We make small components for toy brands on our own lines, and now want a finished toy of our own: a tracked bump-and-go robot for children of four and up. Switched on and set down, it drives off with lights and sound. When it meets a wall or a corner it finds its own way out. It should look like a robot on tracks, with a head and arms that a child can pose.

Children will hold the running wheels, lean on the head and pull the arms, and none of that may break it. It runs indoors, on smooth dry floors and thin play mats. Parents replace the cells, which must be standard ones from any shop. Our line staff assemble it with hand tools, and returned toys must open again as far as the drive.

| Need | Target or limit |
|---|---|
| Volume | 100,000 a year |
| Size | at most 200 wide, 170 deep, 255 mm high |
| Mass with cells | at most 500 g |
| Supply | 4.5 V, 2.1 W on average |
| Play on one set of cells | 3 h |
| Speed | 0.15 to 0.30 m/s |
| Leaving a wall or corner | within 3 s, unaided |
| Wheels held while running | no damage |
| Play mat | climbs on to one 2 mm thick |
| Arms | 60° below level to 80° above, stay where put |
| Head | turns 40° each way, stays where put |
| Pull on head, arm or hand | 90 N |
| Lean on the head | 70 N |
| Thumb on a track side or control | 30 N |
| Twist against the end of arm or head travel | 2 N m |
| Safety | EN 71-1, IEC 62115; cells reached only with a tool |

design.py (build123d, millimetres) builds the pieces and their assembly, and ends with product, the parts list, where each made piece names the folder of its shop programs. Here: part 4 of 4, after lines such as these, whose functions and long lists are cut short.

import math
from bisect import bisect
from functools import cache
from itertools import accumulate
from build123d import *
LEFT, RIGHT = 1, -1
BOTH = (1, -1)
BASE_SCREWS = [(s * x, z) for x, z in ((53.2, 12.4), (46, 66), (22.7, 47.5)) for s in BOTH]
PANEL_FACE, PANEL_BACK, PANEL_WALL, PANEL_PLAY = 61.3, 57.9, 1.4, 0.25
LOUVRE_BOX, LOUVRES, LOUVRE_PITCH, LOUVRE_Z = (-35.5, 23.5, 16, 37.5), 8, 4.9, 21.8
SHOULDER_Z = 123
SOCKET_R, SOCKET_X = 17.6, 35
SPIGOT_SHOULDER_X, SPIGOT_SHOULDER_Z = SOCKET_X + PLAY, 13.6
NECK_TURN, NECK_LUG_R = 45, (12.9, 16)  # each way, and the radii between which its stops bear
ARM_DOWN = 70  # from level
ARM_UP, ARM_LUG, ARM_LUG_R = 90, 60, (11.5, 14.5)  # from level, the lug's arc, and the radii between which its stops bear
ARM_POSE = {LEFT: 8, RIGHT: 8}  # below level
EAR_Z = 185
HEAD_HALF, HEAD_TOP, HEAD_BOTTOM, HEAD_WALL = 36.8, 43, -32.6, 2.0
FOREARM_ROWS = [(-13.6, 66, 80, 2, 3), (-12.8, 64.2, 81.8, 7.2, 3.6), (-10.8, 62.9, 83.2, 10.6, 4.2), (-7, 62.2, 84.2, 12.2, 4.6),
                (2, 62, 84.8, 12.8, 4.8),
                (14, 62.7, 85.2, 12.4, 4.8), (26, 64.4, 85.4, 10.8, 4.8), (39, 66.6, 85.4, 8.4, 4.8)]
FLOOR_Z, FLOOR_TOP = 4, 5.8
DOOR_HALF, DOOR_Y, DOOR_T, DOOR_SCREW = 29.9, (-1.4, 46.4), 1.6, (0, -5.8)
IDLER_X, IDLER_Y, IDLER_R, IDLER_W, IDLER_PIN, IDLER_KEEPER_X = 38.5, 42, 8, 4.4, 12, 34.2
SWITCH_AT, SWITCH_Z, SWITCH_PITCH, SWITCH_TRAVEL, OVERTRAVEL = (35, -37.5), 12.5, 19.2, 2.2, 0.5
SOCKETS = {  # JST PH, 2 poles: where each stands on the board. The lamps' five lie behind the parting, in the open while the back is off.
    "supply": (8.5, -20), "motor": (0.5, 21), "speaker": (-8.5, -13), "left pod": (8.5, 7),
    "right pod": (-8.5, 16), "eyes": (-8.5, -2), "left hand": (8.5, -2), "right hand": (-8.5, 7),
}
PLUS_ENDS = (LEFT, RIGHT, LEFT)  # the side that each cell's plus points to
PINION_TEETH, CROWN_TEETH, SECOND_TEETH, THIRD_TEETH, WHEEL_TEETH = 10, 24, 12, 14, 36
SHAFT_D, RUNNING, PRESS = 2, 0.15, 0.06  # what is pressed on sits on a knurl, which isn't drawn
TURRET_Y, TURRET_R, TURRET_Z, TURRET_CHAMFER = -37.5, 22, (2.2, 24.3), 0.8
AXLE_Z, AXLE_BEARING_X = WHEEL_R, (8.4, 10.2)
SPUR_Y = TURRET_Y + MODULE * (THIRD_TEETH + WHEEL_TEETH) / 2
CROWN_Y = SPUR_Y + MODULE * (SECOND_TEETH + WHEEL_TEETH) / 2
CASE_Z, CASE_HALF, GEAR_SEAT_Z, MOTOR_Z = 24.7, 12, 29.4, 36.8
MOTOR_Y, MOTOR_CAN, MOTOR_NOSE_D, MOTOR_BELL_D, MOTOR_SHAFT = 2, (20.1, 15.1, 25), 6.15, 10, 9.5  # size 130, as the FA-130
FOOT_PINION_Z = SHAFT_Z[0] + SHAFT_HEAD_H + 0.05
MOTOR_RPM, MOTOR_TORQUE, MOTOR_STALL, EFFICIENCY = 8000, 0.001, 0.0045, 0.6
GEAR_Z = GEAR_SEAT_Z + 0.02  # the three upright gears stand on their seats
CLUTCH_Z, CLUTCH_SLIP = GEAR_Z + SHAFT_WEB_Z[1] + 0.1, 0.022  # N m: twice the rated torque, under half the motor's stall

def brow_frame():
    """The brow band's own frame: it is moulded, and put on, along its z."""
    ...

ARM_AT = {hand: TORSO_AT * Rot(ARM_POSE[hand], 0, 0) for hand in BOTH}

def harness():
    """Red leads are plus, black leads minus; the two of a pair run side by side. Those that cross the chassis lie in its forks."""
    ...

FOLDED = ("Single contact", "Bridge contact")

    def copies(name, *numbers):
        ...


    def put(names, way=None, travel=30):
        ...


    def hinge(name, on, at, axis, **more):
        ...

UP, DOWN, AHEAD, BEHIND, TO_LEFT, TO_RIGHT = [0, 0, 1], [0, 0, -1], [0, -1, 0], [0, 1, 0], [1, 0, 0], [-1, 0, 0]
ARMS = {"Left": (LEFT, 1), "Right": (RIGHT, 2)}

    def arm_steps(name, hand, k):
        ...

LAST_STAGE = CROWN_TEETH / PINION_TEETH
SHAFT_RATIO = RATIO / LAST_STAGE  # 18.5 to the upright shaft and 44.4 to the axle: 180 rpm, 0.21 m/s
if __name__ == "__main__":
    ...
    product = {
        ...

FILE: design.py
        "bodies": {
            "frame": ["Floor-1"],
            "turret": ["Turret body-1", "Turret cover-1", *copies("Turret screw", 1, 2)],
            "drive axle": ["Drive axle-1", "Axle crown-1", "Drive wheel-1", "Tyre-1", "Slip wheel-1"],
            "foot pinion": ["Foot pinion-1"],
            "turret shaft": ["Turret shaft-1", "Clutch-1", "Shaft gear-1"],  # the gear slips on the clutch only when overloaded
            "spur gear": ["Spur gear-1"],
            "crown gear": ["Crown gear-1"],
            "motor": ["Motor shaft-1", "Motor pinion-1"],
            "switch": ["Switch lever-1", "Switch knob-1"],
            **{f"{name.lower()} idler": [f"Idler wheel-{k}"] for name, (_, k) in ARMS.items()},
            **{f"{name.lower()} shoulder": [f"{name} arm top-1", f"{name} arm bottom-1", f"{name} mitten-1", f"Forearm disc-{k}", f"Forearm oval-{k}",
                                            f"Hand LED-{k}",
                                            f"Friction ring-{k}", *copies("Arm screw", 2 * k - 1, 2 * k)] for name, (_, k) in ARMS.items()},
            "neck": ["Neck-1", "Face shell-1", "Helmet shell-1", "Face lens-1", "Brow band-1", "Friction ring-3", *copies("Ear cap", 1, 2),
                     *copies("Eye LED", 1, 2), *copies("Head screw", 1, 2, 3)],
        },
        "joins": [
            *[[name, "Drive axle-1", "press"] for name in ("Axle crown-1", "Drive wheel-1", "Slip wheel-1")],
            ["Motor pinion-1", "Motor shaft-1", "press"], ["Clutch-1", "Turret shaft-1", "press"],
            ["Tyre-1", "Drive wheel-1", "press"],  # stretched over the lip into its groove
            *[[f"{name}-{k}", "Floor-1", "stake"] for name in FOLDED for k in (1, 2)],  # the tang is folded over
            ["Speaker pad-1", "Speaker-1", "glue"],
            *[[f"Eye LED-{k}", "Face lens-1", "glue"] for k in (1, 2)],
            *[[f"Panel LED-{2 * k - n}", f"{name} panel-1", "glue"] for name, (_, k) in ARMS.items() for n in (0, 1)],
            *[[f"Forearm {trim}-{k}", f"{name} arm top-1", "glue"] for name, (_, k) in ARMS.items() for trim in ("disc", "oval")],
            ["Chest band-1", "Torso front-1", "glue"], ["Badge-1", "Torso front-1", "glue"], ["Brow band-1", "Face shell-1", "glue"],
            ["Face lens-1", "Face shell-1", "glue"],
            ["Contact spring-1", "Single contact-2", "solder"], ["Contact spring-2", "Bridge contact-1", "solder"],
            ["Contact spring-3", "Bridge contact-2", "solder"],
            *[[f"Socket-{k + 1}", "Board-1", "solder"] for k in range(len(SOCKETS))],
            *[[f"Plug-{k + 1}", f"Socket-{k + 1}", "press"] for k in range(len(SOCKETS))],  # held by its friction latch, and pulled by hand
        ],
        "joints": [
            hinge("turret", "frame", [0, TURRET_Y, CASE_Z], UP),
            hinge("drive axle", "turret", [0, TURRET_Y, AXLE_Z], TO_LEFT),
            hinge("foot pinion", "turret", [0, TURRET_Y, FOOT_PINION_Z], UP),
            hinge("turret shaft", "frame", [0, TURRET_Y, GEAR_Z], UP),
            hinge("spur gear", "frame", [0, SPUR_Y, GEAR_Z], UP),
            hinge("crown gear", "frame", [0, CROWN_Y, GEAR_Z], UP),
            hinge("motor", "frame", [0, MOTOR_Y, MOTOR_Z], AHEAD),
            *[hinge(f"{name.lower()} idler", "frame", [hand * IDLER_X, IDLER_Y, IDLER_R], TO_LEFT) for name, (hand, _) in ARMS.items()],
            *[hinge(f"{name.lower()} shoulder", "frame", [hand * SOCKET_X, 0, SHOULDER_Z], TO_LEFT,
                    range=[-ARM_UP - ARM_POSE[hand], ARM_DOWN - ARM_POSE[hand]],
                    holds_by=[f"Friction ring-{k}", "Torso front-1"]) for name, (hand, k) in ARMS.items()],
            hinge("neck", "frame", [0, 0, SHOULDER_Z + SPIGOT_SHOULDER_Z], UP, range=[-NECK_TURN, NECK_TURN],
                  holds_by=["Friction ring-3", "Torso front-1"]),
            {"name": "switch", "type": "slide", "on": "frame", "moves": "switch", "at": [*SWITCH_AT, SWITCH_Z], "axis": BEHIND,
             "range": [0, SWITCH_TRAVEL],
             "holds_by": ["Switch lever-1", "Switch body-1"]},
        ],
        "stops": [
            *[{"joint": f"{name.lower()} shoulder", "at": end - ARM_POSE[hand], "between": [f"{name} arm top-1", "Torso front-1"]}
              for name, (hand, _) in ARMS.items() for end in (-ARM_UP, ARM_DOWN)],
            *[{"joint": "neck", "at": s * NECK_TURN, "between": ["Neck-1", "Torso front-1"]} for s in BOTH],
            *[{"joint": "switch", "at": end, "between": ["Switch lever-1", "Switch body-1"]} for end in (0, SWITCH_TRAVEL)],
        ],
        # The turret is a differential: the upright shaft turns the axle while the wheels roll, and the turret itself when they are blocked.
        "loops": [{"between": ["turret shaft", "foot pinion"],
                   "at": list((Pos(0, TURRET_Y, FOOT_PINION_Z + 1) * Rot(0, 0, 180 / PINION_TEETH) * Pos(SHAFT_D / 2, SHAFT_D / 2, 0)).position),
                   "axis": UP}],
        "couples": [
            {"follows": "foot pinion", "drive": "drive axle", "ratio": -LAST_STAGE, "between": ["Foot pinion-1", "Axle crown-1"]},
            {"follows": "spur gear", "drive": "turret shaft", "ratio": -WHEEL_TEETH / THIRD_TEETH, "between": ["Spur gear-1", "Shaft gear-1"]},
            {"follows": "crown gear", "drive": "spur gear", "ratio": -WHEEL_TEETH / SECOND_TEETH, "between": ["Crown gear-1", "Spur gear-1"]},
            {"follows": "motor", "drive": "crown gear", "ratio": -LAST_STAGE, "between": ["Motor pinion-1", "Crown gear-1"]},
        ],
        "drives": [{"joint": "turret shaft", "by": ["Motor can-1", "Motor shaft-1"], "rated": round(MOTOR_TORQUE * SHAFT_RATIO * EFFICIENCY, 3),
                    "peak": min(CLUTCH_SLIP, MOTOR_STALL * SHAFT_RATIO * EFFICIENCY), "speed": round(MOTOR_RPM * 6 / SHAFT_RATIO)}],
        # The slip wheel rolls on the floor too, beside the tyre
        "rolls": {"along": AHEAD, "wheels": [["drive axle", "Tyre-1"], ["left idler", "Idler wheel-1"], ["right idler", "Idler wheel-2"]],
                  "driven_by": "drive axle"},
        # Supply: 3 AA cells, 4.5 V, 0.46 A running (0.64 with every lamp lit and a note sounding),
        # through the 3 A slide switch (the stop) to J1, the polarity guard Q5 and the resettable fuse F1.
        # The motor (J2) runs whenever the switch is on, through F2, which opens at a stall (1.2 A at most).
        # Its red lead goes to the tag that turns it anticlockwise, seen from the pinion: the clutch ratchets only when the cup pulls its arms.
        # The voice chip U1 drives the speaker (J3) through Q2, the pod lamps (J4, J5) through Q3, and the eye and hand lamps (J6 to J8) through Q4.
        # The leads are soldered to tags and lamps, where a sleeve and a dab of hot melt relieve each; these aren't drawn
        "cables": harness(),
        "order": [
            {"group": "axle", "steps": [put("Drive axle-1"), put("Axle crown-1", TO_LEFT, 20), put("Drive wheel-1", TO_LEFT, 10),
                                        put("Tyre-1", TO_LEFT, 10), put("Slip wheel-1", TO_RIGHT, 10)]},
            {"group": "shaft", "steps": [put("Turret shaft-1"), put("Foot pinion-1", UP, 28)]},
            {"group": "turret", "steps": [put("Turret body-1"), put("@shaft", DOWN, 35)]},
            {"group": "motor", "steps": [put(["Motor can-1", "Motor shaft-1"]), put("Motor pinion-1", AHEAD, 10)]},
            # The clutch is pressed down to the shaft's end while the turret is still open, with an anvil under the shaft's head.
            # Journal, steady ring, pins, teeth and clutch get silicone grease, and so do the friction rings of shoulders and neck.
            {"group": "gearbox", "steps": [put("Gearbox lower-1"), put(copies("Gear pin", 1, 2), UP, 15), put("@turret", DOWN, 20),
                                           put("Spur gear-1", UP, 15), put("Shaft gear-1", UP, 15), put("Clutch-1", UP, 15),
                                           put("Crown gear-1", UP, 15), put("@motor", UP, 20), put("Gearbox upper-1", UP, 15),
                                           put(copies("Gearbox screw", 1, 2), UP, 15),
                                           put("@axle", DOWN, 20), put("Turret cover-1", DOWN, 15), put(copies("Turret screw", 1, 2), DOWN, 20)]},
            {"group": "board", "steps": [put("Board-1"), put(copies("Socket", *range(1, len(SOCKETS) + 1)), UP, 10)]},
            {"group": "switch", "steps": [put(["Switch body-1", "Switch lever-1"]), put("Switch knob-1", DOWN, 10)]},
            *[{"group": f"contact {k}", "steps": [put(plate), put(f"Contact spring-{k}", [end, 0, 0], 10)]}
              for k, plate, end in zip((1, 2, 3), ("Single contact-2", "Bridge contact-1", "Bridge contact-2"), PLUS_ENDS)],
            *[{"group": f"idler {k}", "steps": [put(f"Idler wheel-{k}"), put(f"Idler pin-{k}", TO_LEFT, 12)]} for k in (1, 2)],
            *[{"group": f"{name.lower()} panel", "steps": [put(f"{name} panel-1"), put(copies("Panel LED", 2 * k - 1, 2 * k), [-hand, 0, 0], 15)]}
              for name, (hand, k) in ARMS.items()],
            *[arm_steps(name, hand, k) for name, (hand, k) in ARMS.items()],
            {"group": "lens", "steps": [put("Face lens-1"), put(copies("Eye LED", 1, 2), BEHIND, 15)]},
            {"group": "head", "steps": [put("Face shell-1"), put("@lens", BEHIND, 50), put("Brow band-1", list(Plane(brow_frame()).z_dir), 40),
                                        put(copies("Ear cap", 1, 2), BEHIND, 30),
                                        put("Neck-1", BEHIND, 30), put("Helmet shell-1", BEHIND, 30), put(copies("Head screw", 1, 2, 3), BEHIND, 50),
                                        put("Friction ring-3", DOWN, 8)]},
            {"group": "chest", "steps": [put("Torso front-1"), put(["Chest band-1", "Badge-1"], AHEAD, 40)]},
            {"group": "chassis", "steps": [
                put("Floor-1"), put(["Single contact-1", "@contact 1", "@contact 2", "@contact 3"], DOWN, 25),
                put("@switch", UP, 20), put("Switch strap-1", UP, 15), put(copies("Switch screw", 1, 2), UP, 15),
                put("Speaker-1", UP, 15), put("Speaker pad-1", UP, 10), put("Speaker strap-1", UP, 15), put(copies("Strap screw", 1, 2), UP, 15),
                put("@gearbox", UP, 45), put(copies("Gearbox screw", 3, 4, 5), UP, 15),
                put("@board", UP, 25), put(copies("Board screw", 1, 2), UP, 15),
                put(copies("Plug", 1, 2, 3), UP, 15),
                put(["@idler 1", "@idler 2"], UP, 25)]},
            # All goes into the front halves. The lamps' leads are laid in the open waist and plugged in sight, and then the backs go on.
            put("Base front-1"), put(["@left panel", "@right panel"], BEHIND, 140),
            put("@chassis", DOWN, 50), put(copies("Floor screw", 3, 4), DOWN, 15),
            put("@chest", AHEAD, 30), put(copies("Waist screw", 1, 2), BEHIND, 20),
            put("@head", BEHIND, 60), put(["@left arm", "@right arm"], BEHIND, 70),
            put(copies("Plug", *range(4, len(SOCKETS) + 1)), UP, 15),

            put("Base back-1", BEHIND, 75), put(copies("Base screw", *range(1, len(BASE_SCREWS) + 1)), BEHIND, 75),
            put(copies("Floor screw", 1, 2), DOWN, 15),
            put("Torso back-1", BEHIND, 50), put(copies("Torso screw", 1, 2, 3, 4), BEHIND, 50),
            put(copies("Cell", 1, 2, 3), DOWN, 20),
            {"put": ["Battery door-1"], "turn": {"at": [0, DOOR_Y[1], FLOOR_TOP], "axis": TO_LEFT, "angle": 14},
             "path": [[0, -2.6, -0.65], [0, 0, -15]]},
            put("Door screw-1", DOWN, 16),
        ],
        # The motor drives only axle and turret; a hand poses arms and head.
        "show": [
            {"light": True, "seconds": 0.4},
            {"move": {"drive axle": 720, "turret": 0, "left shoulder": -70, "right shoulder": 45, "neck": 35}, "seconds": 1.6, "steady": True},
            {"move": {"turret": -180, "left shoulder": 45, "right shoulder": -70, "neck": -35}, "seconds": 1.4},
            {"move": {"turret": -360, "left shoulder": -60, "right shoulder": -60, "neck": 0}, "seconds": 1.2},
            {"move": {"drive axle": 1440, "turret": -360, "left shoulder": 0, "right shoulder": 0}, "seconds": 1.6, "steady": True},
        ],
        # The axle runs at 0.03 N m at most. Held fast by hand, it sees what the clutch lets through, and is tried a tenth above that.
        # The other loads are a child's: the pull of EN 71-1, a lean on the head, a hand against each stop, a thumb on a panel.
        "spec": {"size": [178, 152, 229], "grams": 450, "volts": 4.5, "watts": 2.1, "run_hours": 3, "loads": [
            {"joint": "drive axle", "newton_metres": round(1.1 * CLUTCH_SLIP * LAST_STAGE, 3)},
            {"on": "Face shell-1", "newtons": 90, "way": UP, "at": [0, -5, EAR_Z + HEAD_TOP - 1]},
            {"on": "Face shell-1", "newtons": 70, "way": DOWN, "at": [0, -5, EAR_Z + HEAD_TOP - 1]},
            {"on": "Left arm top-1", "newtons": 90, "way": TO_LEFT, "at": [FOREARM_ROWS[4][2], 0, SHOULDER_Z]},
            {"on": "Left mitten-1", "newtons": 90, "way": list(-Plane(ARM_AT[LEFT]).y_dir)},
            {"on": "Left panel-1", "newtons": 30, "way": TO_RIGHT, "at": [PANEL_FACE, 0, LOUVRE_BOX[3]]},
            {"joint": "left shoulder", "newton_metres": 2}, {"joint": "neck", "newton_metres": 2}]},
    }
